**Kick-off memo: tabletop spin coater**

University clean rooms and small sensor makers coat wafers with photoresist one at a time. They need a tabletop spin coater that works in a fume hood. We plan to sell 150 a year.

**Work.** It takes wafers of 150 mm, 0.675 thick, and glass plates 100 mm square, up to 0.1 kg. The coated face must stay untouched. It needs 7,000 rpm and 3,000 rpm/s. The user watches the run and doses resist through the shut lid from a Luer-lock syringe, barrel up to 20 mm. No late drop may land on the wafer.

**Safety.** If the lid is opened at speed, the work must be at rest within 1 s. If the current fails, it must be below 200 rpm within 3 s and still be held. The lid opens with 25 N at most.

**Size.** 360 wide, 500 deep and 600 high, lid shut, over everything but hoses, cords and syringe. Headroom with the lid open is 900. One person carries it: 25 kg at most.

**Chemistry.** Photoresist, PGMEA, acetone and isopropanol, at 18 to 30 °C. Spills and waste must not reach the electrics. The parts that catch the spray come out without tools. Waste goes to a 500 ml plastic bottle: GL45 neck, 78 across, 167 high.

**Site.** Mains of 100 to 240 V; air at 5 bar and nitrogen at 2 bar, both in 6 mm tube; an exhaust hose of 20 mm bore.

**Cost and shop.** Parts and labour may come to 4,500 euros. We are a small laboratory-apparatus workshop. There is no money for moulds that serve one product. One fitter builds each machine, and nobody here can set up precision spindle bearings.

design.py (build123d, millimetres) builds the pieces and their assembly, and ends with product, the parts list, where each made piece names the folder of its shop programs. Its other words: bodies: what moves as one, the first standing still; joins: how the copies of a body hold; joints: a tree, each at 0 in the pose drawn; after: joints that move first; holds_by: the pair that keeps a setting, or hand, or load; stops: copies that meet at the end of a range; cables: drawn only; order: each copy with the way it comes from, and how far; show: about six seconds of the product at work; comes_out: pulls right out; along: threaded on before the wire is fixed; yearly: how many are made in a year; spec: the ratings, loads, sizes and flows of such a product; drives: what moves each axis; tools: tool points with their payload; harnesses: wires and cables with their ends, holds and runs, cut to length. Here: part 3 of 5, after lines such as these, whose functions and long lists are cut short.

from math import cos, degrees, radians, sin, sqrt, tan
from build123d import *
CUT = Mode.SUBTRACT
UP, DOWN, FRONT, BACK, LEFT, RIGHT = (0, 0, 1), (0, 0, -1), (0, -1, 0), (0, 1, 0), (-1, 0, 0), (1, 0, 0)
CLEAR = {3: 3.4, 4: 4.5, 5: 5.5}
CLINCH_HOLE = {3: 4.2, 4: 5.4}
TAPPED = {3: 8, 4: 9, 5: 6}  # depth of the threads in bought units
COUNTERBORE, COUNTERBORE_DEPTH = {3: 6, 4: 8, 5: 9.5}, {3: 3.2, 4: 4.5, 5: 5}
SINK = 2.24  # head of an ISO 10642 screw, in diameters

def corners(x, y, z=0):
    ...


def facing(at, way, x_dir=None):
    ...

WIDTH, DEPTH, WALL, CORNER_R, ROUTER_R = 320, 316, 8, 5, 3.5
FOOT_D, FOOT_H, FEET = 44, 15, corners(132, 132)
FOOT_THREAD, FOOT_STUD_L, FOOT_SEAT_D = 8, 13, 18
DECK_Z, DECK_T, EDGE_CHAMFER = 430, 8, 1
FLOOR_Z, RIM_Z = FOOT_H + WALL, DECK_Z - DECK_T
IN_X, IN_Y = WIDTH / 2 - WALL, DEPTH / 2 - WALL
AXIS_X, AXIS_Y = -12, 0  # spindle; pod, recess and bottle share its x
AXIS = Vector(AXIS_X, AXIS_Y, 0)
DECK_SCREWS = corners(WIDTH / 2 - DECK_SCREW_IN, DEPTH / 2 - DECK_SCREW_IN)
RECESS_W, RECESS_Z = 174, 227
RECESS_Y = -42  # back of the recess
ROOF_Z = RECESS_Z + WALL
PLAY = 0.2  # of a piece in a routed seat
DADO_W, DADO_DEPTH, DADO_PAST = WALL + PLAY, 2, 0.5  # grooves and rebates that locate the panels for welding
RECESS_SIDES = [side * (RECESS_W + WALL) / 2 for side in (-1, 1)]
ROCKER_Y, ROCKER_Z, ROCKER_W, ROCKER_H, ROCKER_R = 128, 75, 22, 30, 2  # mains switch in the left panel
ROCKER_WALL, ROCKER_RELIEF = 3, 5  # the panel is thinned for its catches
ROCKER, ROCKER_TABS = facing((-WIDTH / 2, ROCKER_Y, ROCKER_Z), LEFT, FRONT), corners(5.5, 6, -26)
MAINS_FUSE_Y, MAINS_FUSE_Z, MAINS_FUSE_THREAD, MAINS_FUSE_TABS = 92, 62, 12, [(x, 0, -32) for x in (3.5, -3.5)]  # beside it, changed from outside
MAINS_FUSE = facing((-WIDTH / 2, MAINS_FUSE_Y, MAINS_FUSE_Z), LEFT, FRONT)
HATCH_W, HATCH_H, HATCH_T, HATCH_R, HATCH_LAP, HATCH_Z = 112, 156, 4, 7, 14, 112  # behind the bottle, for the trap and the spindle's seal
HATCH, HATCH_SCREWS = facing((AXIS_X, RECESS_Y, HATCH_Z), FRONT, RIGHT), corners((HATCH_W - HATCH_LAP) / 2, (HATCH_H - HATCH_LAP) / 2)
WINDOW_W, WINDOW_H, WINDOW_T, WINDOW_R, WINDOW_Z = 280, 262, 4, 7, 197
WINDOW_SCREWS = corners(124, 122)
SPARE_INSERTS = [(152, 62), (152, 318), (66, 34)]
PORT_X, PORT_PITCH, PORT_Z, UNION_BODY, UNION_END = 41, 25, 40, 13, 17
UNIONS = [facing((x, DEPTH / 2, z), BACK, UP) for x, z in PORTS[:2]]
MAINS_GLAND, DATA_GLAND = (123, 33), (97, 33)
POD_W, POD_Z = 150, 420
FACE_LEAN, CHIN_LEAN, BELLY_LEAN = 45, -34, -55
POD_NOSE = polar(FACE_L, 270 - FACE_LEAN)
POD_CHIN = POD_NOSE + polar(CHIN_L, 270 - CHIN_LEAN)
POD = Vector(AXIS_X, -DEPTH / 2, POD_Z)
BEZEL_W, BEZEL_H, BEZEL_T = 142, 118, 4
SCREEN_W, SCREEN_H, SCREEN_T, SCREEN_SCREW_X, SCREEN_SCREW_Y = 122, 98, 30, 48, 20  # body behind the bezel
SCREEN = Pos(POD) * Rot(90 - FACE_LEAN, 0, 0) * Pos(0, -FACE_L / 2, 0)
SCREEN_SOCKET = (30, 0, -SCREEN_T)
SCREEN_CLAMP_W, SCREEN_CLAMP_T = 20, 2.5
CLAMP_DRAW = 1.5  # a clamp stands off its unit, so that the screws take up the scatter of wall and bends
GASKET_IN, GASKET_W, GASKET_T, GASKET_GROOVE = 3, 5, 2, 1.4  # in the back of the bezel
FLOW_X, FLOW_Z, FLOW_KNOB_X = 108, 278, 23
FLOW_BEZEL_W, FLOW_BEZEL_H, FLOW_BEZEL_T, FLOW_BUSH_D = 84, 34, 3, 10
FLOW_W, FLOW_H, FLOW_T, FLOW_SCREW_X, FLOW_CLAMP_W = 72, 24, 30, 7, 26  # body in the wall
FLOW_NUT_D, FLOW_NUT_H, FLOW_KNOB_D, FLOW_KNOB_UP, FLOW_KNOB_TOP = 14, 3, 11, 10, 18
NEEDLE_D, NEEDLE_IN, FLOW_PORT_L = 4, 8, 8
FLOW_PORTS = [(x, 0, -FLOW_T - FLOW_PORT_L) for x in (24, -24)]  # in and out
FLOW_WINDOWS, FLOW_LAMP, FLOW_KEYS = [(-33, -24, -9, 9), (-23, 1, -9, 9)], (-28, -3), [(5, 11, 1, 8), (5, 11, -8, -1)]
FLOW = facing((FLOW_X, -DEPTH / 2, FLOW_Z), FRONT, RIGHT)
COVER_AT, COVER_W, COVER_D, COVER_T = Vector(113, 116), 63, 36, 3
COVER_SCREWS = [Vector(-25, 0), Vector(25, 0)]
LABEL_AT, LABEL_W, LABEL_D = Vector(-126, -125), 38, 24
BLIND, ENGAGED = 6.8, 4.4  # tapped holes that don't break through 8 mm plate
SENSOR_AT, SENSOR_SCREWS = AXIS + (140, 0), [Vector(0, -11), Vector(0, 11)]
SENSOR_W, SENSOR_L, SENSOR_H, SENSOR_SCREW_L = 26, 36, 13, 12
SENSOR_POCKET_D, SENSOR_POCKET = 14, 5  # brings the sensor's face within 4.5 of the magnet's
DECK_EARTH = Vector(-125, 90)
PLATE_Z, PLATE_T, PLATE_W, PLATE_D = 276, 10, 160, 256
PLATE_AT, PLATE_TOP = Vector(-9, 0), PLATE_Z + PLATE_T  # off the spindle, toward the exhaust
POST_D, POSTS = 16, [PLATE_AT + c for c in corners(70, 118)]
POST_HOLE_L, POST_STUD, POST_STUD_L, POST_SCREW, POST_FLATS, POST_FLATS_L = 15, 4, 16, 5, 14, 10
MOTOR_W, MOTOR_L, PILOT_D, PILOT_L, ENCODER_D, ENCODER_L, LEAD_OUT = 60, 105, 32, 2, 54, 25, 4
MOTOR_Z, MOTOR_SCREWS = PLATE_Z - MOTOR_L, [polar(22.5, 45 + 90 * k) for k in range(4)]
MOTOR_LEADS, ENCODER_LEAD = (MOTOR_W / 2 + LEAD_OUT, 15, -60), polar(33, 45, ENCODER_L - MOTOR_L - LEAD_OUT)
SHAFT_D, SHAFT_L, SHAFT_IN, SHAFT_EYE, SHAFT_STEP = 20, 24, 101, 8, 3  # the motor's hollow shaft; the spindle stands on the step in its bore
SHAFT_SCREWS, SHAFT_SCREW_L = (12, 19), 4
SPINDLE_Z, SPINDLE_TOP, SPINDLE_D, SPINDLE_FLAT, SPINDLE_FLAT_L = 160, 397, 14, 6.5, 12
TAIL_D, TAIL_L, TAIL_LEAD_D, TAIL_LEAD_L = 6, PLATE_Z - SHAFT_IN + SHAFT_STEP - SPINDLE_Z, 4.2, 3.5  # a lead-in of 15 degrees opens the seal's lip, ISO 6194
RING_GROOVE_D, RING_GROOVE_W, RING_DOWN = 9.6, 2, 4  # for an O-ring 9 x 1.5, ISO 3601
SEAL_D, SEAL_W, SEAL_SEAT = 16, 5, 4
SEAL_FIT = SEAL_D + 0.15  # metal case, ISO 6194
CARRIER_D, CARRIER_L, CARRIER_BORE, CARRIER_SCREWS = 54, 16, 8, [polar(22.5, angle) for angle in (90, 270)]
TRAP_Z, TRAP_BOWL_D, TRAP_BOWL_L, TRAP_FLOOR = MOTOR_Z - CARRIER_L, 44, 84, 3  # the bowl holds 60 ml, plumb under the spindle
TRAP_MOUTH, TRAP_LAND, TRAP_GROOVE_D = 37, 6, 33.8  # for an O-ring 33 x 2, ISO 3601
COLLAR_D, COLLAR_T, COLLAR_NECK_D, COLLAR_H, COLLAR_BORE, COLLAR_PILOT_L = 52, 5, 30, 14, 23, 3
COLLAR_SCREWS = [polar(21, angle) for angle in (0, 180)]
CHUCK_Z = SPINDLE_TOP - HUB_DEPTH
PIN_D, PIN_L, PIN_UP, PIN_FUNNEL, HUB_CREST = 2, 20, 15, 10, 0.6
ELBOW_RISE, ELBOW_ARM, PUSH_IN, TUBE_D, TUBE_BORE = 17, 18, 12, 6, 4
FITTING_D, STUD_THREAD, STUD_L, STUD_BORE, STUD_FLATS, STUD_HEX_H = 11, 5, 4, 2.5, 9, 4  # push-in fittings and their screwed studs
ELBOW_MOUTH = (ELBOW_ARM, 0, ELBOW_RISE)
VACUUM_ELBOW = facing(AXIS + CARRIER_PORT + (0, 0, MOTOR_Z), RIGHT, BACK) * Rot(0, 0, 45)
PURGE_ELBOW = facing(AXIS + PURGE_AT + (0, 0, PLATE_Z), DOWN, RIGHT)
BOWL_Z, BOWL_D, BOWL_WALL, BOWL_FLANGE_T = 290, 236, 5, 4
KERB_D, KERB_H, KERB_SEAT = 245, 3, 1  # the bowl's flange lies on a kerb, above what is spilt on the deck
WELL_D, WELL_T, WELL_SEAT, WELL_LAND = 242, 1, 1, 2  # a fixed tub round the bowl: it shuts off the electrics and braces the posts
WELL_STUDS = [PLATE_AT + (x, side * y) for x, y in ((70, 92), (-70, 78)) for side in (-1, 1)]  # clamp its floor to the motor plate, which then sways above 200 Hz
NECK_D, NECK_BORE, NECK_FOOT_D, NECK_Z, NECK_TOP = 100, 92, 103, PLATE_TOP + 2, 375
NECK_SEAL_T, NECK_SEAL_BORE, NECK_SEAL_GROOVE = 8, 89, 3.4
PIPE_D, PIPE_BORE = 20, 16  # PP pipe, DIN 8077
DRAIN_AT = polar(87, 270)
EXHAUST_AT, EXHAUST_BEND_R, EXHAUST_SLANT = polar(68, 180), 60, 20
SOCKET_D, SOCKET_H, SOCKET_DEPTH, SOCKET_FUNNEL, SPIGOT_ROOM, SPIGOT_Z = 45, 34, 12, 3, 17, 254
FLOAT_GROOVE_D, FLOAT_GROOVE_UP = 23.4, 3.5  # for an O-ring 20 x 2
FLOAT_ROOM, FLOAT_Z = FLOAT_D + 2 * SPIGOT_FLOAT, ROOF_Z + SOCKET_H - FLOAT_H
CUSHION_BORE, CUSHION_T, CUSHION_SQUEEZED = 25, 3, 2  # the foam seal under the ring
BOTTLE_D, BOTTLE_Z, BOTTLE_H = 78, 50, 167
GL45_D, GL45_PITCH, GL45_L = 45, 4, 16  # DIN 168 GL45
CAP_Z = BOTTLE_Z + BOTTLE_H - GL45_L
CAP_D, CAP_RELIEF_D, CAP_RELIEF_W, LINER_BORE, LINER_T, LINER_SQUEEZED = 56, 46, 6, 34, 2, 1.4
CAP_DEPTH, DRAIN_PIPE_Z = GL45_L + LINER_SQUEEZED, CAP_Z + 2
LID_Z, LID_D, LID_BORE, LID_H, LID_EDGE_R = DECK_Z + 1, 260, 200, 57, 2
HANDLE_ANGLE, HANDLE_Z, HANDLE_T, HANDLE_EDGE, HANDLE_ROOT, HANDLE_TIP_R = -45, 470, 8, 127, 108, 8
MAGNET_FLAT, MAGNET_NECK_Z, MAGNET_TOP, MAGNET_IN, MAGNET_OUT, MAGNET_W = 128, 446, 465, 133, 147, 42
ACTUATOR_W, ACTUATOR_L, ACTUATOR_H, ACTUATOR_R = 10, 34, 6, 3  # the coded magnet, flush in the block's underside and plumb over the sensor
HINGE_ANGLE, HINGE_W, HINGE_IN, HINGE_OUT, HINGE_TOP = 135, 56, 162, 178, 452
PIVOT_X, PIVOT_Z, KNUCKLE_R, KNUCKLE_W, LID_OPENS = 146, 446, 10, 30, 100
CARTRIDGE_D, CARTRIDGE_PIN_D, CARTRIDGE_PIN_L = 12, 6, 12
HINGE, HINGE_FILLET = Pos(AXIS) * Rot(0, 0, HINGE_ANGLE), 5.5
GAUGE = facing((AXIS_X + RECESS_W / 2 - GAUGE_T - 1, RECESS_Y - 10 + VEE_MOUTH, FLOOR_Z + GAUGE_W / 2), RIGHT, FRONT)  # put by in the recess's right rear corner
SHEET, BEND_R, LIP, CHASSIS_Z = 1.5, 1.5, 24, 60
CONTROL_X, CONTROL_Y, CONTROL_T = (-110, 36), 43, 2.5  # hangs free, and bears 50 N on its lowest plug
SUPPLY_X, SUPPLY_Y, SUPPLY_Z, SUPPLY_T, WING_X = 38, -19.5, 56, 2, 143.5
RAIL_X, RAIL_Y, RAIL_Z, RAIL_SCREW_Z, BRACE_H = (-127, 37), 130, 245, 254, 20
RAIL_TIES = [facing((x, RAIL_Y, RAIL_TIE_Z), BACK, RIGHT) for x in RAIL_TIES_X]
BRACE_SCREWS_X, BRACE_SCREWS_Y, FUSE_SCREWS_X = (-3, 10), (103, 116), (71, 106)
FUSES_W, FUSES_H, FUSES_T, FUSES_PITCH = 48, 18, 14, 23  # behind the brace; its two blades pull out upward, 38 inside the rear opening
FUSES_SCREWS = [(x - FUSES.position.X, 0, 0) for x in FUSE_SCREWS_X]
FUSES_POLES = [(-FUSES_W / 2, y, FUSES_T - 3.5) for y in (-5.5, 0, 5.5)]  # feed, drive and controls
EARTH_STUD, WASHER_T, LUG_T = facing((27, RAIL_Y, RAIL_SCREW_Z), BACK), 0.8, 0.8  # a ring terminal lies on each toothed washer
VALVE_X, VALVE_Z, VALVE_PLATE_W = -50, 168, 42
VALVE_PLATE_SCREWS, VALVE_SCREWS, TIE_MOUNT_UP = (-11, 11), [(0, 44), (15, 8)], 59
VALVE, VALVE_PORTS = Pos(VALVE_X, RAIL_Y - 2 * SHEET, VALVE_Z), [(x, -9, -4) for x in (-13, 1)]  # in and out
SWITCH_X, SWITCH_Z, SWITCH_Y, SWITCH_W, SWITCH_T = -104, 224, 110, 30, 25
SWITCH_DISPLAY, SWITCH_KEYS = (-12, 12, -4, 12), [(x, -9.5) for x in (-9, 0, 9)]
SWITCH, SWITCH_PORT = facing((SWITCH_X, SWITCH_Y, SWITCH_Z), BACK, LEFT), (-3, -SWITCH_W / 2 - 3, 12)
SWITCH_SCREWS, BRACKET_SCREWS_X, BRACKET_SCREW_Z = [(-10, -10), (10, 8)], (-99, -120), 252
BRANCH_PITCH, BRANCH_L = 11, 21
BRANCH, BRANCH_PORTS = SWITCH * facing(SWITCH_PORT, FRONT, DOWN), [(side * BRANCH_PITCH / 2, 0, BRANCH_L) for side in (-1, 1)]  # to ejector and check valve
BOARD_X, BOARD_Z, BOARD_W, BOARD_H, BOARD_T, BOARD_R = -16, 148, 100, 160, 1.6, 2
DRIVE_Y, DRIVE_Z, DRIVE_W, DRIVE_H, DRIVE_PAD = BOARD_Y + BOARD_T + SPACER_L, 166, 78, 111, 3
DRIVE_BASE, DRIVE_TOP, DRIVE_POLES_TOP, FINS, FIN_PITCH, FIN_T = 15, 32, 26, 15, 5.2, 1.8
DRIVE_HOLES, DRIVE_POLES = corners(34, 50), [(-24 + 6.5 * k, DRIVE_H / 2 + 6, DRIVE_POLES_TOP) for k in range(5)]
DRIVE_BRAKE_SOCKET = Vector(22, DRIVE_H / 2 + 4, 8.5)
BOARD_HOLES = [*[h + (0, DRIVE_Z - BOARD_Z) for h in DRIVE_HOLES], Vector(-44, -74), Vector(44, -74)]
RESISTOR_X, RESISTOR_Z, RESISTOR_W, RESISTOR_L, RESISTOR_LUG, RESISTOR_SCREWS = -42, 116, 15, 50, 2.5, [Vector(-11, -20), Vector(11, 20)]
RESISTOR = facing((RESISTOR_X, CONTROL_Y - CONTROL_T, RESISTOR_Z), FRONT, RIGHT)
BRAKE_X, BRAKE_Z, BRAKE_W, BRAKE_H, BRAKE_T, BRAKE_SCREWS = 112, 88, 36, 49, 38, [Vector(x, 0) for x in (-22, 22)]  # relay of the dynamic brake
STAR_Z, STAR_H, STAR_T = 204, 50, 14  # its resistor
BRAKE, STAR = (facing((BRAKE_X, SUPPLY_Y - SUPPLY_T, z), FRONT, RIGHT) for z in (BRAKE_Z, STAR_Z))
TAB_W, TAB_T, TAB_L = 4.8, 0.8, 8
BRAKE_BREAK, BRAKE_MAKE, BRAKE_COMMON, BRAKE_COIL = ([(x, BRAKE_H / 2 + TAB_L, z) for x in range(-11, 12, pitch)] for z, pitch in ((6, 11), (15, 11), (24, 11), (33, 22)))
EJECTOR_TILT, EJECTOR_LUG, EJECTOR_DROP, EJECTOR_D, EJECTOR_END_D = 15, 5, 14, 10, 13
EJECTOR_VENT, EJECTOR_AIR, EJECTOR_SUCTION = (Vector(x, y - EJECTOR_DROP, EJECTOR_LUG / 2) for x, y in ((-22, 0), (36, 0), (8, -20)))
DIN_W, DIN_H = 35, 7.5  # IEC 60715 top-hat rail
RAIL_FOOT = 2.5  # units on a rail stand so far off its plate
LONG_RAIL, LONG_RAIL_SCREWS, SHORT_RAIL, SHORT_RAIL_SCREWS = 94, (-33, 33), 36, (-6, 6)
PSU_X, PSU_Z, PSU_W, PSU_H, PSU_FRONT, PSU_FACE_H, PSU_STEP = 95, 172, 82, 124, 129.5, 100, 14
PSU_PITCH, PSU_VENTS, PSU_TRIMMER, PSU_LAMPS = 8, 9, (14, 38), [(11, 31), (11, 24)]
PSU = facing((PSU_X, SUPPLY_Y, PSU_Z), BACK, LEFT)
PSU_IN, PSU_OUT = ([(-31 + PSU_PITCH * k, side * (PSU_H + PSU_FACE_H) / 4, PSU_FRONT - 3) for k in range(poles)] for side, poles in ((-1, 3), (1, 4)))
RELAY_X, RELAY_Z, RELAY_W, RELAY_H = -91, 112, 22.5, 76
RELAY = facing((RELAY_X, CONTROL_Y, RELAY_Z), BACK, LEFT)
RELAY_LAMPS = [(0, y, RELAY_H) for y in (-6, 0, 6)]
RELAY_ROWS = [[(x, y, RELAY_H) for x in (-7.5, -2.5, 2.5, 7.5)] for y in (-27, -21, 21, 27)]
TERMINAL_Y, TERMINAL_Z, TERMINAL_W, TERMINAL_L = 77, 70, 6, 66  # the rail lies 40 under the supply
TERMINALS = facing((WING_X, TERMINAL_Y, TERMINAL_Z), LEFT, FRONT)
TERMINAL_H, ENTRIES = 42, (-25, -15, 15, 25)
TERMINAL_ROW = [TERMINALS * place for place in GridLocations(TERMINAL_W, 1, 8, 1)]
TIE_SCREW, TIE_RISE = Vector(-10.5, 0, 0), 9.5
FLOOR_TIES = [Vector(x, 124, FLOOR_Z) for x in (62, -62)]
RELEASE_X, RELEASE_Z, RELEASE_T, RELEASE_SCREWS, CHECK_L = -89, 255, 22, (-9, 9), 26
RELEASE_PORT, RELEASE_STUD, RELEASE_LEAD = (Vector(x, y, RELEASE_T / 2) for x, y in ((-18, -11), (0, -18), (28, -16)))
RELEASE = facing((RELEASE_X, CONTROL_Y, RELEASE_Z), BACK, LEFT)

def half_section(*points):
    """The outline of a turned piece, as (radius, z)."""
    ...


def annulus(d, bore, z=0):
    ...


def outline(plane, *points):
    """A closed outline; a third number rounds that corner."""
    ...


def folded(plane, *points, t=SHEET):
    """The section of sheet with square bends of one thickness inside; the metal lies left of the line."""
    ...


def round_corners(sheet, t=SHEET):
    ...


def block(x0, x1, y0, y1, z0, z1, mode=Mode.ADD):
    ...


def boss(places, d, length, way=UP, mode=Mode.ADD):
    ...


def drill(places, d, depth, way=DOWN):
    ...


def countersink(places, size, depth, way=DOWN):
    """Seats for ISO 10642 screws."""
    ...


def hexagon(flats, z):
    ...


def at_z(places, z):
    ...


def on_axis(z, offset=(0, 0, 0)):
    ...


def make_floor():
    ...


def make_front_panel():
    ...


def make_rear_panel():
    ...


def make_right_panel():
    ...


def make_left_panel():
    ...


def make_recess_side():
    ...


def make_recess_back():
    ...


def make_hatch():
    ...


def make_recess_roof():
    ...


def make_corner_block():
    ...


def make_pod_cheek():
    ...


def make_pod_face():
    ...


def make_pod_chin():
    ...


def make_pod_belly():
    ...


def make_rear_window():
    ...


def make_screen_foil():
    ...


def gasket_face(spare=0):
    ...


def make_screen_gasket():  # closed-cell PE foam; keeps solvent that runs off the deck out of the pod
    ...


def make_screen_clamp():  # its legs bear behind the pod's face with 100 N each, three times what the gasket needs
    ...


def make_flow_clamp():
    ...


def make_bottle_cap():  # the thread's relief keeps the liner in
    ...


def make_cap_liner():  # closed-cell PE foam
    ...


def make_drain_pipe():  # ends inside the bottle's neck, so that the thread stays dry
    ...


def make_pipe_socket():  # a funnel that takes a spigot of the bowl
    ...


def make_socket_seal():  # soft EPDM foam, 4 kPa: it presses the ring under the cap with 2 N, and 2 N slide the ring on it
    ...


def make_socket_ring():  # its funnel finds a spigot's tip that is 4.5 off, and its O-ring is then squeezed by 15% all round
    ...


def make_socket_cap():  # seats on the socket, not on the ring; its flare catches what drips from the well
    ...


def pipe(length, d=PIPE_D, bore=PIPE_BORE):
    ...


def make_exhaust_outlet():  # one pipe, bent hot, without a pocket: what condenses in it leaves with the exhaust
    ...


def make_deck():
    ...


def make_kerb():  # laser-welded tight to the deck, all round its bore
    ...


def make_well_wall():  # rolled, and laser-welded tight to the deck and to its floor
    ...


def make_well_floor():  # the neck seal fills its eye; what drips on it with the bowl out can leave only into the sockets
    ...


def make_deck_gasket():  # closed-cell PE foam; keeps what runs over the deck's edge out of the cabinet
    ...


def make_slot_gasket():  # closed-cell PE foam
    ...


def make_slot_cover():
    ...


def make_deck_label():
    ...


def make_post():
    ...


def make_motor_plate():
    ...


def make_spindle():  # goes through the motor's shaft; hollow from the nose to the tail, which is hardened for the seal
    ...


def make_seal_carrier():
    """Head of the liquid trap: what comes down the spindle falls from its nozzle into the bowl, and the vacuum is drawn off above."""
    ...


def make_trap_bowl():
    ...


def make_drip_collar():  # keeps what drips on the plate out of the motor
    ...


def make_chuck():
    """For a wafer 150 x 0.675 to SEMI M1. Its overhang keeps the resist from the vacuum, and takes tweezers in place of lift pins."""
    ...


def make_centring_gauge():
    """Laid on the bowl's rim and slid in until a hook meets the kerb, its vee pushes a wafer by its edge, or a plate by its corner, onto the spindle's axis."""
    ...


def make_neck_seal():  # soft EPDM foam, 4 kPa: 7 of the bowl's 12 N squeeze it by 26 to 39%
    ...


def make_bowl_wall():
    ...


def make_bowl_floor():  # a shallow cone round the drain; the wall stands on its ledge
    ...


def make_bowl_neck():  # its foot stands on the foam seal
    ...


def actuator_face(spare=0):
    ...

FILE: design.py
def make_switch_bracket():
    top, reach = SWITCH_W / 2 + 2, RAIL_Y + SHEET - SWITCH_Y
    left, right = BRACKET_SCREWS_X[1] - 7 - SWITCH_X, SWITCH_W / 2
    with BuildPart() as p:
        extrude(folded(Plane.YZ.offset(left), (0, -SWITCH_W / 2), (0, top), (reach, top), (reach, BRACKET_SCREW_Z + 6 - SWITCH_Z)), right - left, RIGHT)
        round_corners(p)
        drill([(x, 0, z) for x, z in SWITCH_SCREWS], CLEAR[3], SHEET, FRONT)
        drill([(x - SWITCH_X, reach, BRACKET_SCREW_Z - SWITCH_Z) for x in BRACKET_SCREWS_X], CLEAR[4], SHEET, FRONT)
    return p.part


def make_controller_board():
    with BuildPart() as p:
        with BuildSketch():
            RectangleRounded(BOARD_W, BOARD_H, BOARD_R)
        extrude(amount=BOARD_T)
        drill(BOARD_HOLES, 3.2, BOARD_T, UP)
    return p.part


# Bought units, to their outer sizes


def make_foot():
    with BuildPart() as p:
        revolve(outline(Plane.XZ, (0, 0), (FOOT_D / 2, 0, 2), (FOOT_D / 2, FOOT_H - 3, 3), (FOOT_SEAT_D / 2, FOOT_H),
                        (FOOT_THREAD / 2, FOOT_H), (FOOT_THREAD / 2, FOOT_H + FOOT_STUD_L), (0, FOOT_H + FOOT_STUD_L)), Axis.Z)
    return p.part


def make_bottle():
    r, neck, shoulder, wall = BOTTLE_D / 2, GL45_D / 2, BOTTLE_H - 38, 1.2
    with BuildPart() as p:
        revolve(outline(Plane.XZ, (0, 0), (r, 0, 6), (r, shoulder, 12), (neck, shoulder + 16), (neck, BOTTLE_H), (neck - 4, BOTTLE_H),
                        (neck - 4, shoulder + 18), (r - wall, shoulder - 0.5, 12 - wall), (r - wall, wall, 6 - wall), (0, wall)), Axis.Z)
    return p.part


def make_touch_panel():
    with BuildPart() as p:
        with BuildSketch():
            RectangleRounded(BEZEL_W, BEZEL_H, 3)
        extrude(amount=BEZEL_T)
        chamfer(p.edges().group_by(Axis.Z)[-1], 1)
        with BuildSketch():
            RectangleRounded(SCREEN_W, SCREEN_H, ROUTER_R)
        extrude(amount=-SCREEN_T)
        extrude(gasket_face(0.5), -GASKET_GROOVE, mode=CUT)
        drill(corners(SCREEN_SCREW_X, SCREEN_SCREW_Y, -SCREEN_T), 4, TAPPED[4], UP)
        with Locations(SCREEN_SOCKET):
            block(-8.5, 8.5, -6, 6, 0, 7, CUT)  # supply and RS-485
    return p.part


def make_flow_bezel():
    with BuildPart() as p:
        with BuildSketch():
            RectangleRounded(FLOW_BEZEL_W, FLOW_BEZEL_H, 2)
        extrude(amount=FLOW_BEZEL_T)
        chamfer(p.edges().group_by(Axis.Z)[-1], 1)
        for window in (*FLOW_WINDOWS, *FLOW_KEYS):
            block(*window, 0, FLOW_BEZEL_T, CUT)
        drill([(FLOW_KNOB_X, 0, 0)], FLOW_BUSH_D + PLAY, FLOW_BEZEL_T, UP)
    return p.part


def make_flow_switch():
    with BuildPart() as p:
        with BuildSketch():
            RectangleRounded(FLOW_W, FLOW_H, ROUTER_R)
        extrude(amount=-FLOW_T)
        for window in FLOW_WINDOWS:
            block(*window, 0, FLOW_BEZEL_T - 0.5)
        boss([FLOW_LAMP], 4, FLOW_BEZEL_T + 0.5)
        for key in FLOW_KEYS:
            block(*key, 0, FLOW_BEZEL_T + 1)
        boss([(FLOW_KNOB_X, 0, 0)], FLOW_BUSH_D, FLOW_BEZEL_T)
        boss([(FLOW_KNOB_X, 0, FLOW_BEZEL_T)], FLOW_NUT_D, FLOW_NUT_H)  # the needle valve's panel nut
        drill([(FLOW_KNOB_X, 0, -NEEDLE_IN)], NEEDLE_D, NEEDLE_IN + FLOW_BEZEL_T + FLOW_NUT_H, UP)
        boss(FLOW_PORTS, FITTING_D, FLOW_PORT_L)
        drill(FLOW_PORTS, TUBE_D, PUSH_IN, UP)
        drill([(x, 0, -FLOW_T) for x in (-FLOW_SCREW_X, FLOW_SCREW_X)], 3, TAPPED[3], UP)
    return p.part


def make_flow_knob():
    stem, grip, top = NEEDLE_D / 2 - 0.03, FLOW_KNOB_D / 2, FLOW_KNOB_TOP
    with BuildPart() as p:
        revolve(half_section((0, -NEEDLE_IN), (stem, -NEEDLE_IN), (stem, FLOW_KNOB_UP), (grip, FLOW_KNOB_UP), (grip, top - 1), (grip - 1, top), (0, top)), Axis.Z)
    return p.part


def make_mains_switch():
    with BuildPart() as p:
        block(-12.5, 12.5, -16.5, 16.5, 0, 2)
        extrude(outline(Plane.YZ, (-12, 2), (12, 2), (12, 7), (0, 4), (-12, 3)), 9, both=True)
        with BuildSketch():
            RectangleRounded(ROCKER_W, ROCKER_H, ROCKER_R)
        extrude(amount=-18)
        for side in (-1, 1):
            extrude(outline(Plane.YZ, (side * ROCKER_H / 2, -ROCKER_WALL), (side * (ROCKER_H / 2 + 0.7), -ROCKER_WALL), (side * ROCKER_H / 2, -9)), 5, both=True)
        with Locations(*ROCKER_TABS):
            block(-3.15, 3.15, -0.4, 0.4, 0, 8)
    return p.part


def make_mains_fuse():
    with BuildPart() as p:
        revolve(half_section((0, -24), (5, -24), (5, -12), (MAINS_FUSE_THREAD / 2, -12), (MAINS_FUSE_THREAD / 2, 0), (5.5, 0), (5.5, 6), (0, 6)), Axis.Z)
        extrude(hexagon(15, 0), 3)
        block(-0.6, 0.6, -4, 4, 4.5, 6, CUT)  # the carrier's coin slot
        with Locations(*MAINS_FUSE_TABS):
            block(-TAB_T / 2, TAB_T / 2, -TAB_W / 2, TAB_W / 2, 0, TAB_L)
    return p.part


def gland(thread, flats, height, bore):
    cap = flats * 0.56
    with BuildPart() as p:
        extrude(hexagon(flats, 0), 3.5)
        boss([(0, 0, 0)], thread, 8, DOWN)
        revolve(half_section((0, 3.5), (0.4 * flats, 3.5), (0.4 * flats, 5.5), (cap, 5.5), (cap, height - 6), (0.4 * flats, height), (0, height)), Axis.Z)
        drill([(0, 0, height)], bore, height + 8)
    return p.part


def make_bulkhead_union():
    with BuildPart() as p:
        revolve(half_section((TUBE_BORE / 2, -UNION_END), (5.5, -UNION_END), (5.5, -UNION_BODY), (7, -UNION_BODY), (7, UNION_BODY - 1), (6, UNION_BODY), (TUBE_BORE / 2, UNION_BODY)), Axis.Z)
        for way in (UP, DOWN):
            drill([Vector(way) * (UNION_END - PUSH_IN)], TUBE_D, PUSH_IN, way)
        add(make_release_ring(), mode=CUT)
    return p.part


def make_release_ring():  # its bead is caught in the union
    with BuildPart() as p:
        extrude(annulus(9, TUBE_D, UNION_END), -8)
        extrude(annulus(9.8, TUBE_D, UNION_END - 8), 1.5)
        extrude(annulus(12, TUBE_D, UNION_END), -2)
    return p.part


def make_motor():
    with BuildPart() as p:
        with BuildSketch() as s:
            Rectangle(MOTOR_W, MOTOR_W)
            chamfer(s.vertices(), 5)
        extrude(amount=ENCODER_L - MOTOR_L)
        boss([(0, 0, -MOTOR_L)], ENCODER_D, ENCODER_L)
        boss([(0, 0, 0)], PILOT_D - 0.03, PILOT_L)
        boss([ENCODER_LEAD], 9, LEAD_OUT)
        with Locations(MOTOR_LEADS):
            block(-LEAD_OUT, 0, -9, 9, -6, 6)
        drill([(0, 0, PILOT_L)], SHAFT_D, PILOT_L + MOTOR_L)
        drill(MOTOR_SCREWS, 4, TAPPED[4])
        drill(at_z(CARRIER_SCREWS, -MOTOR_L), 3, TAPPED[3], UP)
    return p.part


def make_motor_shaft():
    with BuildPart() as p:
        extrude(annulus(SHAFT_D - 0.08, SHAFT_EYE, -SHAFT_IN), SHAFT_IN + SHAFT_L)
        drill([(0, 0, SHAFT_L)], SPINDLE_D, SHAFT_IN + SHAFT_L - SHAFT_STEP)
        drill([(0, 0, up) for up in SHAFT_SCREWS], 4, SHAFT_D / 2, RIGHT)
    return p.part


def make_lip_seal():
    lip, out = TAIL_D / 2 - 0.1, SEAL_FIT / 2
    with BuildPart() as p:
        revolve(half_section((lip + 0.6, 0), (out, 0), (out, SEAL_W), (out - 1.2, SEAL_W), (out - 1.2, 1.2), (lip + 1.4, 1.2), (lip + 1, SEAL_W - 0.5), (lip, SEAL_W - 1)), Axis.Z)
    return p.part


def fitting_stud():
    boss([(0, 0, -STUD_L)], STUD_THREAD, STUD_L)
    extrude(hexagon(STUD_FLATS, 0), STUD_HEX_H)


def make_elbow():
    with BuildPart() as p:
        fitting_stud()
        boss([(0, 0, STUD_HEX_H)], STUD_FLATS, ELBOW_RISE - STUD_HEX_H)
        boss([ELBOW_MOUTH], FITTING_D, ELBOW_ARM + 5, LEFT)
        drill([(0, 0, -STUD_L)], STUD_BORE, ELBOW_RISE + STUD_L, UP)
        drill([ELBOW_MOUTH], TUBE_BORE, ELBOW_ARM + 2, LEFT)
        drill([ELBOW_MOUTH], TUBE_D, PUSH_IN, LEFT)
    return p.part


def make_check_valve():
    with BuildPart() as p:
        fitting_stud()
        boss([(0, 0, STUD_HEX_H)], FITTING_D, CHECK_L - STUD_HEX_H)
        drill([(0, 0, CHECK_L)], STUD_BORE, CHECK_L + STUD_L)
        drill([(0, 0, CHECK_L)], TUBE_D, PUSH_IN)
    return p.part

def make_y_branch():
    fork = STUD_HEX_H + 2
    with BuildPart() as p:
        with BuildSketch(Plane.XY.offset(STUD_HEX_H)):
            SlotCenterToCenter(BRANCH_PITCH, FITTING_D)
        extrude(amount=BRANCH_L - STUD_HEX_H)
        fillet(p.edges().group_by(Axis.Z)[0], 3)
        fitting_stud()
        drill([(0, 0, -STUD_L)], STUD_BORE, STUD_L + fork + 1, UP)
        with BuildSketch(Plane.XY.offset(fork)):
            SlotCenterToCenter(BRANCH_PITCH, TUBE_BORE)
        extrude(amount=BRANCH_L - PUSH_IN - fork, mode=CUT)
        drill(BRANCH_PORTS, TUBE_D, PUSH_IN)
    return p.part


def make_cartridge():
    length = (HINGE_W - KNUCKLE_W) / 2
    with BuildPart() as p:
        boss([(0, 0, 0)], CARTRIDGE_D + 0.04, length)
        drill([(0, 0, 0)], CARTRIDGE_PIN_D + 0.04, length - 2, UP)
    return p.part


def make_cartridge_pin():
    with BuildPart() as p:
        boss([(0, 0, -CARTRIDGE_PIN_L)], CARTRIDGE_PIN_D + 0.04, CARTRIDGE_PIN_L + (HINGE_W - KNUCKLE_W) / 2 - 2)
    return p.part


def make_lid_sensor():
    with BuildPart() as p:
        with BuildSketch():
            RectangleRounded(SENSOR_W, SENSOR_L, 2)
        extrude(amount=-SENSOR_H)
        boss([(0, 0, 0)], SENSOR_POCKET_D - 1, SENSOR_POCKET - 0.5)
        drill(SENSOR_SCREWS, CLEAR[3], SENSOR_H)
        drill(at_z(SENSOR_SCREWS, ENGAGED - SENSOR_SCREW_L), 6.5, 6)
    return p.part


def make_magnet():
    with BuildPart() as p:
        extrude(actuator_face(), ACTUATOR_H)
        countersink(SENSOR_SCREWS, 3, ACTUATOR_H, UP)
    return p.part


def din_rail(length, screws):
    half, web = DIN_W / 2, 13.5
    side = [(web, 0), (web, DIN_H - 1), (half, DIN_H - 1), (half, DIN_H), (web - 1, DIN_H), (web - 1, 1)]
    with BuildPart() as p:
        extrude(outline(Plane.YZ, *side, *[(-y, z) for y, z in side[::-1]]), length / 2, both=True)
        drill([(x, 0, 0) for x in screws], CLEAR[4], 1, UP)
    return p.part


def rail_mounted(*side):
    """The profile of a unit on a top-hat rail, from half its outline: two catches go behind the rail's flanges."""
    half = DIN_W / 2
    points = [(half + 0.1, DIN_H), (half + 0.1, DIN_H - 1), (half - 0.6, DIN_H - 1), (half + 0.5, RAIL_FOOT), *side]
    return outline(Plane.YZ, *points, *[(-y, z) for y, z in points[::-1]])


def make_power_supply():
    end, face, step = PSU_H / 2, PSU_FACE_H / 2, PSU_FRONT - PSU_STEP
    with BuildPart() as p:
        extrude(rail_mounted((end, RAIL_FOOT), (end, step), (face, step), (face, PSU_FRONT)), PSU_W / 2, both=True)
        with Locations(*PSU_IN, *PSU_OUT):
            block(-PSU_PITCH / 2, PSU_PITCH / 2, (face - end) / 2, (end - face) / 2, -PSU_STEP, 0)
        drill([*PSU_IN, *PSU_OUT], 4, 8)
        with GridLocations(PSU_PITCH, PSU_H, PSU_VENTS, 2):
            block(-2, 2, -1, 1, 20, 105, CUT)
        drill(at_z([PSU_TRIMMER], PSU_FRONT), 6, 2)
        boss(at_z(PSU_LAMPS, PSU_FRONT), 2.5, 0.5)
    return p.part


def make_safety_relay():
    with BuildPart() as p:
        extrude(rail_mounted((40, RAIL_FOOT), (40, 62), (32, 62), (32, RELAY_H)), RELAY_W / 2, both=True)
        drill([mouth for row in RELAY_ROWS for mouth in row], 3.5, 8)
        boss(RELAY_LAMPS, 2.5, 0.5)
    return p.part


def make_terminal():
    end = TERMINAL_L / 2
    with BuildPart() as p:
        extrude(rail_mounted((end, RAIL_FOOT), (end, 30), (end - 4, TERMINAL_H)), TERMINAL_W / 2, both=True)
        drill([(0, y, TERMINAL_H) for y in ENTRIES], 3.5, 10)
    return p.part


def make_fuse_block():
    with BuildPart() as p:
        block(-FUSES_W / 2, FUSES_W / 2, -FUSES_H / 2, FUSES_H / 2, 0, FUSES_T)
        with Locations((0, FUSES_H / 2, FUSES_T / 2)), GridLocations(FUSES_PITCH, 1, 2, 1):
            block(-9.5, 9.5, 0, 7, -2.5, 2.5)  # the blades' heads, ISO 8820-3
        drill(FUSES_POLES, 4.5, 7, RIGHT)
        drill(FUSES_SCREWS, 3, TAPPED[3], UP)
    return p.part


def make_end_clamp():
    with BuildPart() as p:
        extrude(rail_mounted((22, RAIL_FOOT), (22, 14), (12, 22)), TERMINAL_W / 2, both=True)
        drill([(0, 0, 22)], 3, 22)
    return p.part


def make_servo_drive():
    with BuildPart() as p:
        block(-DRIVE_W / 2, DRIVE_W / 2, -DRIVE_H / 2, DRIVE_H / 2, 0, DRIVE_BASE)
        with BuildSketch(), GridLocations(FIN_PITCH, 1, FINS, 1):
            Rectangle(FIN_T, DRIVE_H)
        extrude(amount=DRIVE_TOP)
        with Locations(*DRIVE_HOLES):
            block(-5.5, 5.5, -6, 6, DRIVE_PAD, DRIVE_TOP, CUT)
        drill(DRIVE_HOLES, CLEAR[3], DRIVE_PAD, UP)
        block(DRIVE_POLES[0][0] - 4, DRIVE_POLES[-1][0] + 4, DRIVE_H / 2, DRIVE_H / 2 + 11, 2, DRIVE_POLES_TOP)  # supply and motor terminals
        drill(DRIVE_POLES, 4, 8)
        block(-26, 37, -DRIVE_H / 2 - 4, -DRIVE_H / 2, 3, 14)  # sockets
        with Locations(DRIVE_BRAKE_SOCKET):
            block(-5, 5, -4, 0, -4, 4)
    return p.part


def make_braking_resistor():
    with BuildPart() as p:
        with BuildSketch(Plane.XZ):
            Rectangle(RESISTOR_W, RESISTOR_W, align=(Align.CENTER, Align.MIN))
            with Locations((0, RESISTOR_W)), GridLocations(RESISTOR_W / 5, 1, 4, 1):
                Rectangle(1.5, 4, mode=CUT)
        extrude(amount=RESISTOR_L / 2, both=True)
        with BuildSketch(), Locations(*RESISTOR_SCREWS):
            RectangleRounded(9, 10, 1)
        extrude(amount=RESISTOR_LUG)
        drill(RESISTOR_SCREWS, CLEAR[3], RESISTOR_LUG, UP)
    return p.part


def flanged_case(height, depth):
    block(-BRAKE_W / 2, BRAKE_W / 2, -height / 2, height / 2, 0, depth)
    block(BRAKE_SCREWS[0].X - 4, BRAKE_SCREWS[1].X + 4, -8, 8, 0, RESISTOR_LUG)
    drill(BRAKE_SCREWS, CLEAR[3], RESISTOR_LUG, UP)


def make_brake_relay():
    with BuildPart() as p:
        flanged_case(BRAKE_H, BRAKE_T)
        with Locations(*BRAKE_BREAK, *BRAKE_MAKE, *BRAKE_COMMON, *BRAKE_COIL):
            block(-TAB_W / 2, TAB_W / 2, -TAB_L, 0, -TAB_T / 2, TAB_T / 2)
    return p.part


def make_star_resistor():
    with BuildPart() as p:
        flanged_case(STAR_H, STAR_T)
    return p.part


def make_valve():
    with BuildPart() as p:
        block(-19, 20, -18, 0, 2, 24)
        block(-12, 12, -17, 0, 24, 52)
        boss(VALVE_PORTS, FITTING_D, 6)
        drill(VALVE_PORTS, TUBE_D, PUSH_IN, UP)
        drill([(x, 0, z) for x, z in VALVE_SCREWS], 3, TAPPED[3], FRONT)
    return p.part


def make_ejector():
    length, stem = EJECTOR_AIR.X - EJECTOR_VENT.X, EJECTOR_AIR.Y - EJECTOR_SUCTION.Y
    with BuildPart() as p:
        with BuildSketch(), Locations((0, -EJECTOR_DROP / 2)):
            SlotCenterToCenter(EJECTOR_DROP, 8, rotation=90)
        extrude(amount=EJECTOR_LUG)
        boss([EJECTOR_VENT], EJECTOR_D, length, RIGHT)
        boss([EJECTOR_SUCTION], 9, stem, BACK)
        for mouth, way in ((EJECTOR_VENT, RIGHT), (EJECTOR_AIR, LEFT), (EJECTOR_SUCTION, BACK)):
            boss([mouth], EJECTOR_END_D, 1.5, way)  # release ring
            boss([mouth + Vector(way) * 2.5], EJECTOR_END_D, PUSH_IN - 1.5, way)
            drill([mouth], TUBE_D, PUSH_IN, way)
        drill([(0, 0, 0)], CLEAR[3], EJECTOR_LUG, UP)
        drill([EJECTOR_VENT], 3, length, RIGHT)
        drill([EJECTOR_SUCTION], 2.5, stem, BACK)
    return p.part


def make_release_valve():  # the vacuum goes through its base; its coil lets air in
    with BuildPart() as p:
        block(-14, 14, RELEASE_STUD.Y, 5, 0, RELEASE_T)
        block(14, 40, RELEASE_LEAD.Y, 3, 1, RELEASE_T - 1)
        boss([RELEASE_PORT], FITTING_D, 4, RIGHT)
        drill([RELEASE_PORT], TUBE_D, PUSH_IN, RIGHT)
        drill([RELEASE_PORT], TUBE_BORE, 3 - RELEASE_PORT.X, RIGHT)
        drill([RELEASE_STUD], STUD_THREAD, TAPPED[STUD_THREAD], BACK)
        drill([(x, 0, 0) for x in RELEASE_SCREWS], CLEAR[3], RELEASE_T, UP)
    return p.part


def make_vacuum_switch():
    with BuildPart() as p:
        with BuildSketch():
            RectangleRounded(SWITCH_W, SWITCH_W, 2)
        extrude(amount=SWITCH_T)
        block(*SWITCH_DISPLAY, SWITCH_T - 0.5, SWITCH_T, CUT)
        boss(at_z(SWITCH_KEYS, SWITCH_T), 6, 1)
        boss([SWITCH_PORT], FITTING_D, 3, BACK)
        drill([SWITCH_PORT], STUD_THREAD, TAPPED[STUD_THREAD], BACK)
        drill([(-x, y, 0) for x, y in SWITCH_SCREWS], 3, TAPPED[3], UP)
    return p.part


def make_tie_mount():
    with BuildPart() as p:
        block(-15, 4.5, -4.5, 4.5, 0, 2)
        block(-4.5, 4.5, -3, 3, 2, 6)
        block(-2.5, 2.5, -3, 3, 2, 4.2, CUT)
        drill([TIE_SCREW], CLEAR[3], 2, UP)
    return p.part


# Standard parts


def cap_screw(d, length):
    head, key = {3: (5.5, 2.5), 4: (7, 3), 5: (8.5, 4)}[d]
    with BuildPart() as p:
        revolve(half_section((0, -length), (0.38 * d, -length), (d / 2, 0.12 * d - length), (d / 2, 0), (head / 2, 0), (head / 2, 0.9 * d), (0.45 * head, d), (0, d)), Axis.Z)
        extrude(hexagon(key, d), -0.55 * d, mode=CUT)
    return p.part


def button_screw(d, length):
    with BuildPart() as p:
        revolve(outline(Plane.XZ, (0, -length), (0.38 * d, -length), (d / 2, 0.12 * d - length), (d / 2, 0), (0.95 * d, 0), (0.95 * d, 0.08 * d),
                        (0.72 * d, 0.44 * d, 0.8 * d), (0.4 * d, 0.55 * d), (0, 0.55 * d)), Axis.Z)
        extrude(hexagon({3: 2, 4: 2.5, 5: 3}[d], 0.55 * d), -0.35 * d, mode=CUT)
    return p.part


def flat_screw(d, length):
    with BuildPart() as p:
        revolve(half_section((0, -length), (0.4 * d, -length), (d / 2, 0.1 * d - length), (d / 2, -0.62 * d), (SINK * d / 2, 0), (0, 0)), Axis.Z)
        extrude(hexagon({3: 2, 4: 2.5, 5: 3}[d], 0), -0.44 * d, mode=CUT)
    return p.part


def set_screw(d, length):
    with BuildPart() as p:
        revolve(half_section((0, -length), (0.38 * d, -length), (d / 2, 0.12 * d - length), (d / 2, 0), (0, 0)), Axis.Z)
        extrude(hexagon(d / 2, 0), -0.39 * length, mode=CUT)
    return p.part


def nut(d, flats, height):
    with BuildPart() as p:
        extrude(hexagon(flats, 0), height)
        drill([(0, 0, 0)], d, height, UP)
    return p.part


def clinch_nut(d):
    with BuildPart() as p:
        extrude(annulus({3: 6.3, 4: 7.9}[d], d), d / 2)
        extrude(annulus(CLINCH_HOLE[d], d), -0.9)
    return p.part


def clinch_stud(d, length):
    with BuildPart() as p:
        revolve(half_section((0, 0), (d / 2, 0), (d / 2, length - 0.12 * d), (0.39 * d, length), (0, length)), Axis.Z)
    return p.part


def insert(d, length):
    with BuildPart() as p:
        extrude(annulus(d + 1, d), -length)
    return p.part


def spacer(length):
    with BuildPart() as p:
        extrude(hexagon(5.5, 0), length)
        boss([(0, 0, 0)], 3, 8, DOWN)
        drill([(0, 0, length)], 3, 8)
    return p.part


def rod(d, length):
    with BuildPart() as p:
        boss([(0, 0, 0)], d, length)
    return p.part


def o_ring(bore, cord):
    with BuildPart() as p:
        Torus((bore + cord) / 2, cord / 2)
    return p.part


if __name__ == "__main__":
    m3x8, m4x8, m4x10, clinch_m4 = button_screw(3, 8), button_screw(4, 8), button_screw(4, 10), clinch_nut(4)
    handle = Pos(AXIS) * Rot(0, 0, HANDLE_ANGLE)
    pivot = HINGE * Pos(PIVOT_X, 0, PIVOT_Z)
    cartridges = [pivot * facing((0, side * KNUCKLE_W / 2, 0), (0, side, 0)) for side in (-1, 1)]
    rail_holes = [rail * Pos(x, 0, 0) for rail, screws in ((PSU, LONG_RAIL_SCREWS), (TERMINALS, LONG_RAIL_SCREWS), (RELAY, SHORT_RAIL_SCREWS)) for x in screws]
    rail_nuts = [hole * facing((0, 0, -t), DOWN) for hole, t in zip(rail_holes, [SUPPLY_T] * 4 + [CONTROL_T] * 2)]
    lap_holes = [*[facing((x, RAIL_Y, RAIL_SCREW_Z), BACK) for x in BRACE_SCREWS_X], *[facing((WING_X + SUPPLY_T, y, RAIL_SCREW_Z), RIGHT) for y in BRACE_SCREWS_Y],
                 *[facing((VALVE_X + x, RAIL_Y, RAIL_SCREW_Z), BACK) for x in VALVE_PLATE_SCREWS], *[facing((x, RAIL_Y + SHEET, BRACKET_SCREW_Z), BACK) for x in BRACKET_SCREWS_X]]
    lap_nuts = [hole * facing((0, 0, -t - SHEET), DOWN) for hole, t in zip(lap_holes, [SHEET] * 2 + [SUPPLY_T] * 2 + [SHEET] * 4)]
    rail_ends = [rail * Pos(side * (width + TERMINAL_W) / 2, 0, 0) for rail, width in ((PSU, PSU_W), (RELAY, RELAY_W), (TERMINALS, len(TERMINAL_ROW) * TERMINAL_W)) for side in (-1, 1)]
    brake_holes = [unit * Pos(s) for unit in (BRAKE, STAR) for s in BRAKE_SCREWS]
    control_nuts = [*[RELEASE * facing((x, 0, -CONTROL_T), DOWN) for x in RELEASE_SCREWS], *[RESISTOR * facing(s, DOWN) for s in at_z(RESISTOR_SCREWS, -CONTROL_T)]]
    window = facing((0, DEPTH / 2, WINDOW_Z), BACK, LEFT)
    tie_mounts = [facing((VALVE_X, RAIL_Y - SHEET, VALVE_Z + TIE_MOUNT_UP), BACK, UP) * Pos(-TIE_SCREW), *[Pos(t) for t in FLOOR_TIES], *RAIL_TIES]
    magnet = on_axis(LID_Z, ((MAGNET_IN + MAGNET_OUT) / 2, 0, 0))

    def each(piece, places):
        return [place * piece for place in places]

    assembly = Compound(children=[
        Pos(0, 0, FOOT_H) * make_floor(),  # Floor-1
        Pos(0, -DEPTH / 2, 0) * make_front_panel(),  # Front panel-1
        Pos(0, DEPTH / 2, 0) * make_rear_panel(),  # Rear panel-1
        Pos(-WIDTH / 2, 0, 0) * make_left_panel(),  # Left panel-1
        Pos(IN_X, 0, 0) * make_right_panel(),  # Right panel-1
        *each(make_recess_side(), [Pos(AXIS_X + x, -IN_Y, FLOOR_Z - DADO_DEPTH) for x in RECESS_SIDES]),  # Recess side
        Pos(AXIS_X, RECESS_Y, FLOOR_Z - DADO_DEPTH) * make_recess_back(),  # Recess back-1
        on_axis(RECESS_Z) * make_recess_roof(),  # Recess roof-1
        *each(make_corner_block(), [Pos(s.X, s.Y, RIM_Z) * Rot(0, 0, turn) for s, turn in zip(DECK_SCREWS, (0, 90, 270, 180))]),  # Corner block
        *each(make_pod_cheek(), [Pos(POD + (side * (POD_W - WALL) / 2, 0, 0)) for side in (-1, 1)]),  # Pod cheek
        Pos(POD) * Rot(90 - FACE_LEAN, 0, 0) * make_pod_face(),  # Pod face-1
        Pos(POD + (0, POD_NOSE.X, POD_NOSE.Y)) * Rot(90 - CHIN_LEAN, 0, 0) * make_pod_chin(),  # Pod chin-1
        Pos(POD + (0, POD_CHIN.X, POD_CHIN.Y)) * Rot(90 - BELLY_LEAN, 0, 0) * make_pod_belly(),  # Pod belly-1
        *each(make_foot(), [Pos(f) for f in FEET]),  # Foot
        *each(insert(FOOT_THREAD, WALL), [Pos(f) for f in at_z(FEET, FLOOR_Z)]),  # Insert M8
        *each(insert(5, 10), [Pos(s) for s in at_z(DECK_SCREWS, RIM_Z)]),  # Insert M5
        *each(insert(4, 6), [*[window * Pos(s) for s in WINDOW_SCREWS], *[facing((x, DEPTH / 2, z), BACK) for x, z in SPARE_INSERTS], *[HATCH * Pos(s) for s in HATCH_SCREWS]]),  # Insert M4
        window * make_rear_window(),  # Rear window-1
        *each(cap_screw(4, 12), [window * Pos(s) for s in at_z(WINDOW_SCREWS, WINDOW_T)]),  # Window screw
        HATCH * make_hatch(),  # Hatch-1
        *each(m4x10, [HATCH * Pos(s) for s in at_z(HATCH_SCREWS, HATCH_T)]),  # Hatch screw
        facing((MAINS_GLAND[0], DEPTH / 2, MAINS_GLAND[1]), BACK, LEFT) * gland(16, 19, 25, 7.5),  # Mains gland-1
        facing((DATA_GLAND[0], DEPTH / 2, DATA_GLAND[1]), BACK, LEFT) * gland(12, 15, 22, 5.5),  # Data gland-1
        *each(make_bulkhead_union(), UNIONS),  # Bulkhead union
        *each(make_release_ring(), UNIONS),  # Release ring
        *each(nut(14, 17, 4), UNIONS),  # Union nut
        ROCKER * make_mains_switch(),  # Mains switch-1
        MAINS_FUSE * make_mains_fuse(),  # Mains fuse-1
        SCREEN * make_touch_panel(),  # Touch panel-1
        SCREEN * Pos(0, 0, BEZEL_T) * make_screen_foil(),  # Screen foil-1
        SCREEN * make_screen_gasket(),  # Screen gasket-1
        *each(make_screen_clamp(), [SCREEN * Pos(0, side * SCREEN_SCREW_Y, -SCREEN_T - CLAMP_DRAW) for side in (-1, 1)]),  # Screen clamp
        *each(m4x10, [SCREEN * facing(s, DOWN) for s in corners(SCREEN_SCREW_X, SCREEN_SCREW_Y, -SCREEN_T - CLAMP_DRAW - SCREEN_CLAMP_T)]),  # Screen screw
        FLOW * make_flow_switch(),  # Flow switch-1
        FLOW * make_flow_bezel(),  # Flow bezel-1
        FLOW * Pos(FLOW_KNOB_X, 0, 0) * make_flow_knob(),  # Flow knob-1
        FLOW * Pos(0, 0, -FLOW_T - CLAMP_DRAW) * make_flow_clamp(),  # Flow clamp-1
        *each(m3x8, [FLOW * facing((x, 0, -FLOW_T - CLAMP_DRAW - SHEET), DOWN) for x in (-FLOW_SCREW_X, FLOW_SCREW_X)]),  # Flow screw
        on_axis(CAP_Z, DRAIN_AT) * make_bottle_cap(),  # Bottle cap-1
        on_axis(DRAIN_PIPE_Z, DRAIN_AT) * make_drain_pipe(),  # Drain pipe-1
        on_axis(CAP_Z + CAP_DEPTH - LINER_T, DRAIN_AT) * make_cap_liner(),  # Cap liner-1
        on_axis(BOTTLE_Z, DRAIN_AT) * make_bottle(),  # Bottle-1
        *each(make_pipe_socket(), [on_axis(ROOF_Z, at) for at in (DRAIN_AT, EXHAUST_AT)]),  # Pipe socket
        *each(make_socket_seal(), [on_axis(FLOAT_Z - CUSHION_SQUEEZED, at) for at in (DRAIN_AT, EXHAUST_AT)]),  # Socket seal
        *each(make_socket_ring(), [on_axis(FLOAT_Z, at) for at in (DRAIN_AT, EXHAUST_AT)]),  # Socket ring
        *each(o_ring(PIPE_D, 2), [on_axis(FLOAT_Z + FLOAT_GROOVE_UP, at) for at in (DRAIN_AT, EXHAUST_AT)]),  # Socket O-ring
        *each(make_socket_cap(), [on_axis(ROOF_Z + SOCKET_H, at) for at in (DRAIN_AT, EXHAUST_AT)]),  # Socket cap
        on_axis(PORT_Z, EXHAUST_AT) * make_exhaust_outlet(),  # Exhaust outlet-1
        Pos(0, 0, RIM_Z) * make_deck(),  # Deck-1
        Pos(0, 0, RIM_Z + GASKET_GROOVE) * make_deck_gasket(),  # Deck gasket-1
        *each(flat_screw(5, 20), [Pos(s) for s in at_z(DECK_SCREWS, DECK_Z)]),  # Deck screw
        on_axis(DECK_Z - KERB_SEAT) * make_kerb(),  # Kerb-1
        on_axis(PLATE_TOP + WELL_T) * make_well_wall(),  # Well wall-1
        on_axis(PLATE_TOP) * make_well_floor(),  # Well floor-1
        *each(clinch_stud(4, 16), [facing(AXIS + s, DOWN) for s in at_z(WELL_STUDS, PLATE_TOP + WELL_T)]),  # Well stud
        *each(pipe(WASHER_T, 9, 4.3), [facing(AXIS + s, DOWN) for s in at_z(WELL_STUDS, PLATE_Z)]),  # Well washer
        *each(nut(4, 7, 3.2), [facing(AXIS + s, DOWN) for s in at_z(WELL_STUDS, PLATE_Z - WASHER_T)]),  # Well nut
        Pos(COVER_AT + (0, 0, DECK_Z - GASKET_GROOVE)) * make_slot_gasket(),  # Slot gasket-1
        Pos(COVER_AT + (0, 0, DECK_Z)) * make_slot_cover(),  # Slot cover-1
        *each(pipe(WASHER_T, 9, 4.3), [Pos(COVER_AT + s) for s in at_z(COVER_SCREWS, DECK_Z + COVER_T)]),  # Cover washer
        *each(cap_screw(4, 8), [Pos(COVER_AT + s) for s in at_z(COVER_SCREWS, DECK_Z + COVER_T + WASHER_T)]),  # Cover screw
        Pos(LABEL_AT + (0, 0, DECK_Z)) * make_deck_label(),  # Deck label-1
        Pos(SENSOR_AT + (0, 0, RIM_Z)) * make_lid_sensor(),  # Lid sensor-1
        *each(cap_screw(3, SENSOR_SCREW_L), [facing(SENSOR_AT + s, DOWN) for s in at_z(SENSOR_SCREWS, RIM_Z + ENGAGED - SENSOR_SCREW_L)]),  # Sensor screw
        *each(pipe(WASHER_T, 8, 4.3), [facing(DECK_EARTH + (0, 0, RIM_Z), DOWN), EARTH_STUD]),  # Earth washer
        facing(DECK_EARTH + (0, 0, RIM_Z - WASHER_T - LUG_T), DOWN) * button_screw(4, 6),  # Earth screw-1
        EARTH_STUD * Pos(0, 0, -SHEET) * clinch_stud(4, 10),  # Earth stud-1
        EARTH_STUD * Pos(0, 0, WASHER_T + LUG_T) * nut(4, 7, 3.2),  # Earth nut-1
        *each(make_post(), [on_axis(PLATE_TOP, s) for s in POSTS]),  # Post
        *each(set_screw(POST_STUD, POST_STUD_L), [on_axis(RIM_Z + ENGAGED - POST_STUD_L, s) * Rot(180, 0, 0) for s in POSTS]),  # Post stud
        *each(flat_screw(POST_SCREW, 20), [on_axis(PLATE_Z, s) * Rot(180, 0, 0) for s in POSTS]),  # Post screw
        on_axis(PLATE_Z) * make_motor_plate(),  # Motor plate-1
        on_axis(PLATE_Z) * make_motor(),  # Motor-1
        on_axis(PLATE_Z) * make_motor_shaft(),  # Motor shaft-1
        *each(flat_screw(4, 16), [on_axis(PLATE_TOP, s) for s in MOTOR_SCREWS]),  # Motor screw
        on_axis(SPINDLE_Z) * make_spindle(),  # Spindle-1
        *each(set_screw(4, SHAFT_SCREW_L), [facing(AXIS + (SPINDLE_FLAT + SHAFT_SCREW_L, 0, PLATE_Z + up), RIGHT) for up in SHAFT_SCREWS]),  # Shaft screw
        on_axis(MOTOR_Z) * make_seal_carrier(),  # Seal carrier-1
        on_axis(MOTOR_Z - SEAL_SEAT) * make_lip_seal(),  # Lip seal-1
        *each(cap_screw(3, 20), [on_axis(TRAP_Z + COUNTERBORE_DEPTH[3], s) * Rot(180, 0, 0) for s in CARRIER_SCREWS]),  # Carrier screw
        on_axis(TRAP_Z - TRAP_LAND / 2) * o_ring(33, 2),  # Trap O-ring-1

        on_axis(TRAP_Z) * make_trap_bowl(),  # Trap bowl-1
        on_axis(PLATE_TOP) * make_drip_collar(),  # Drip collar-1
        *each(flat_screw(3, 12), [on_axis(PLATE_TOP + COLLAR_T, s) for s in COLLAR_SCREWS]),  # Collar screw
        facing(AXIS + (0, -PIN_L / 2, CHUCK_Z + PIN_UP), BACK) * rod(PIN_D, PIN_L),  # Drive pin-1
        on_axis(CHUCK_Z) * make_chuck(),  # Chuck-1
        on_axis(SPINDLE_TOP - RING_DOWN) * o_ring(9, 1.5),  # Chuck O-ring-1
        GAUGE * make_centring_gauge(),  # Centring gauge-1
        *each(make_elbow(), [VACUUM_ELBOW, PURGE_ELBOW]),  # Elbow
        on_axis(PLATE_TOP - NECK_SEAL_GROOVE) * make_neck_seal(),  # Neck seal-1
        on_axis(BOWL_Z) * make_bowl_wall(),  # Bowl wall-1
        on_axis(BOWL_Z) * make_bowl_floor(),  # Bowl floor-1
        on_axis(NECK_Z) * make_bowl_neck(),  # Bowl neck-1
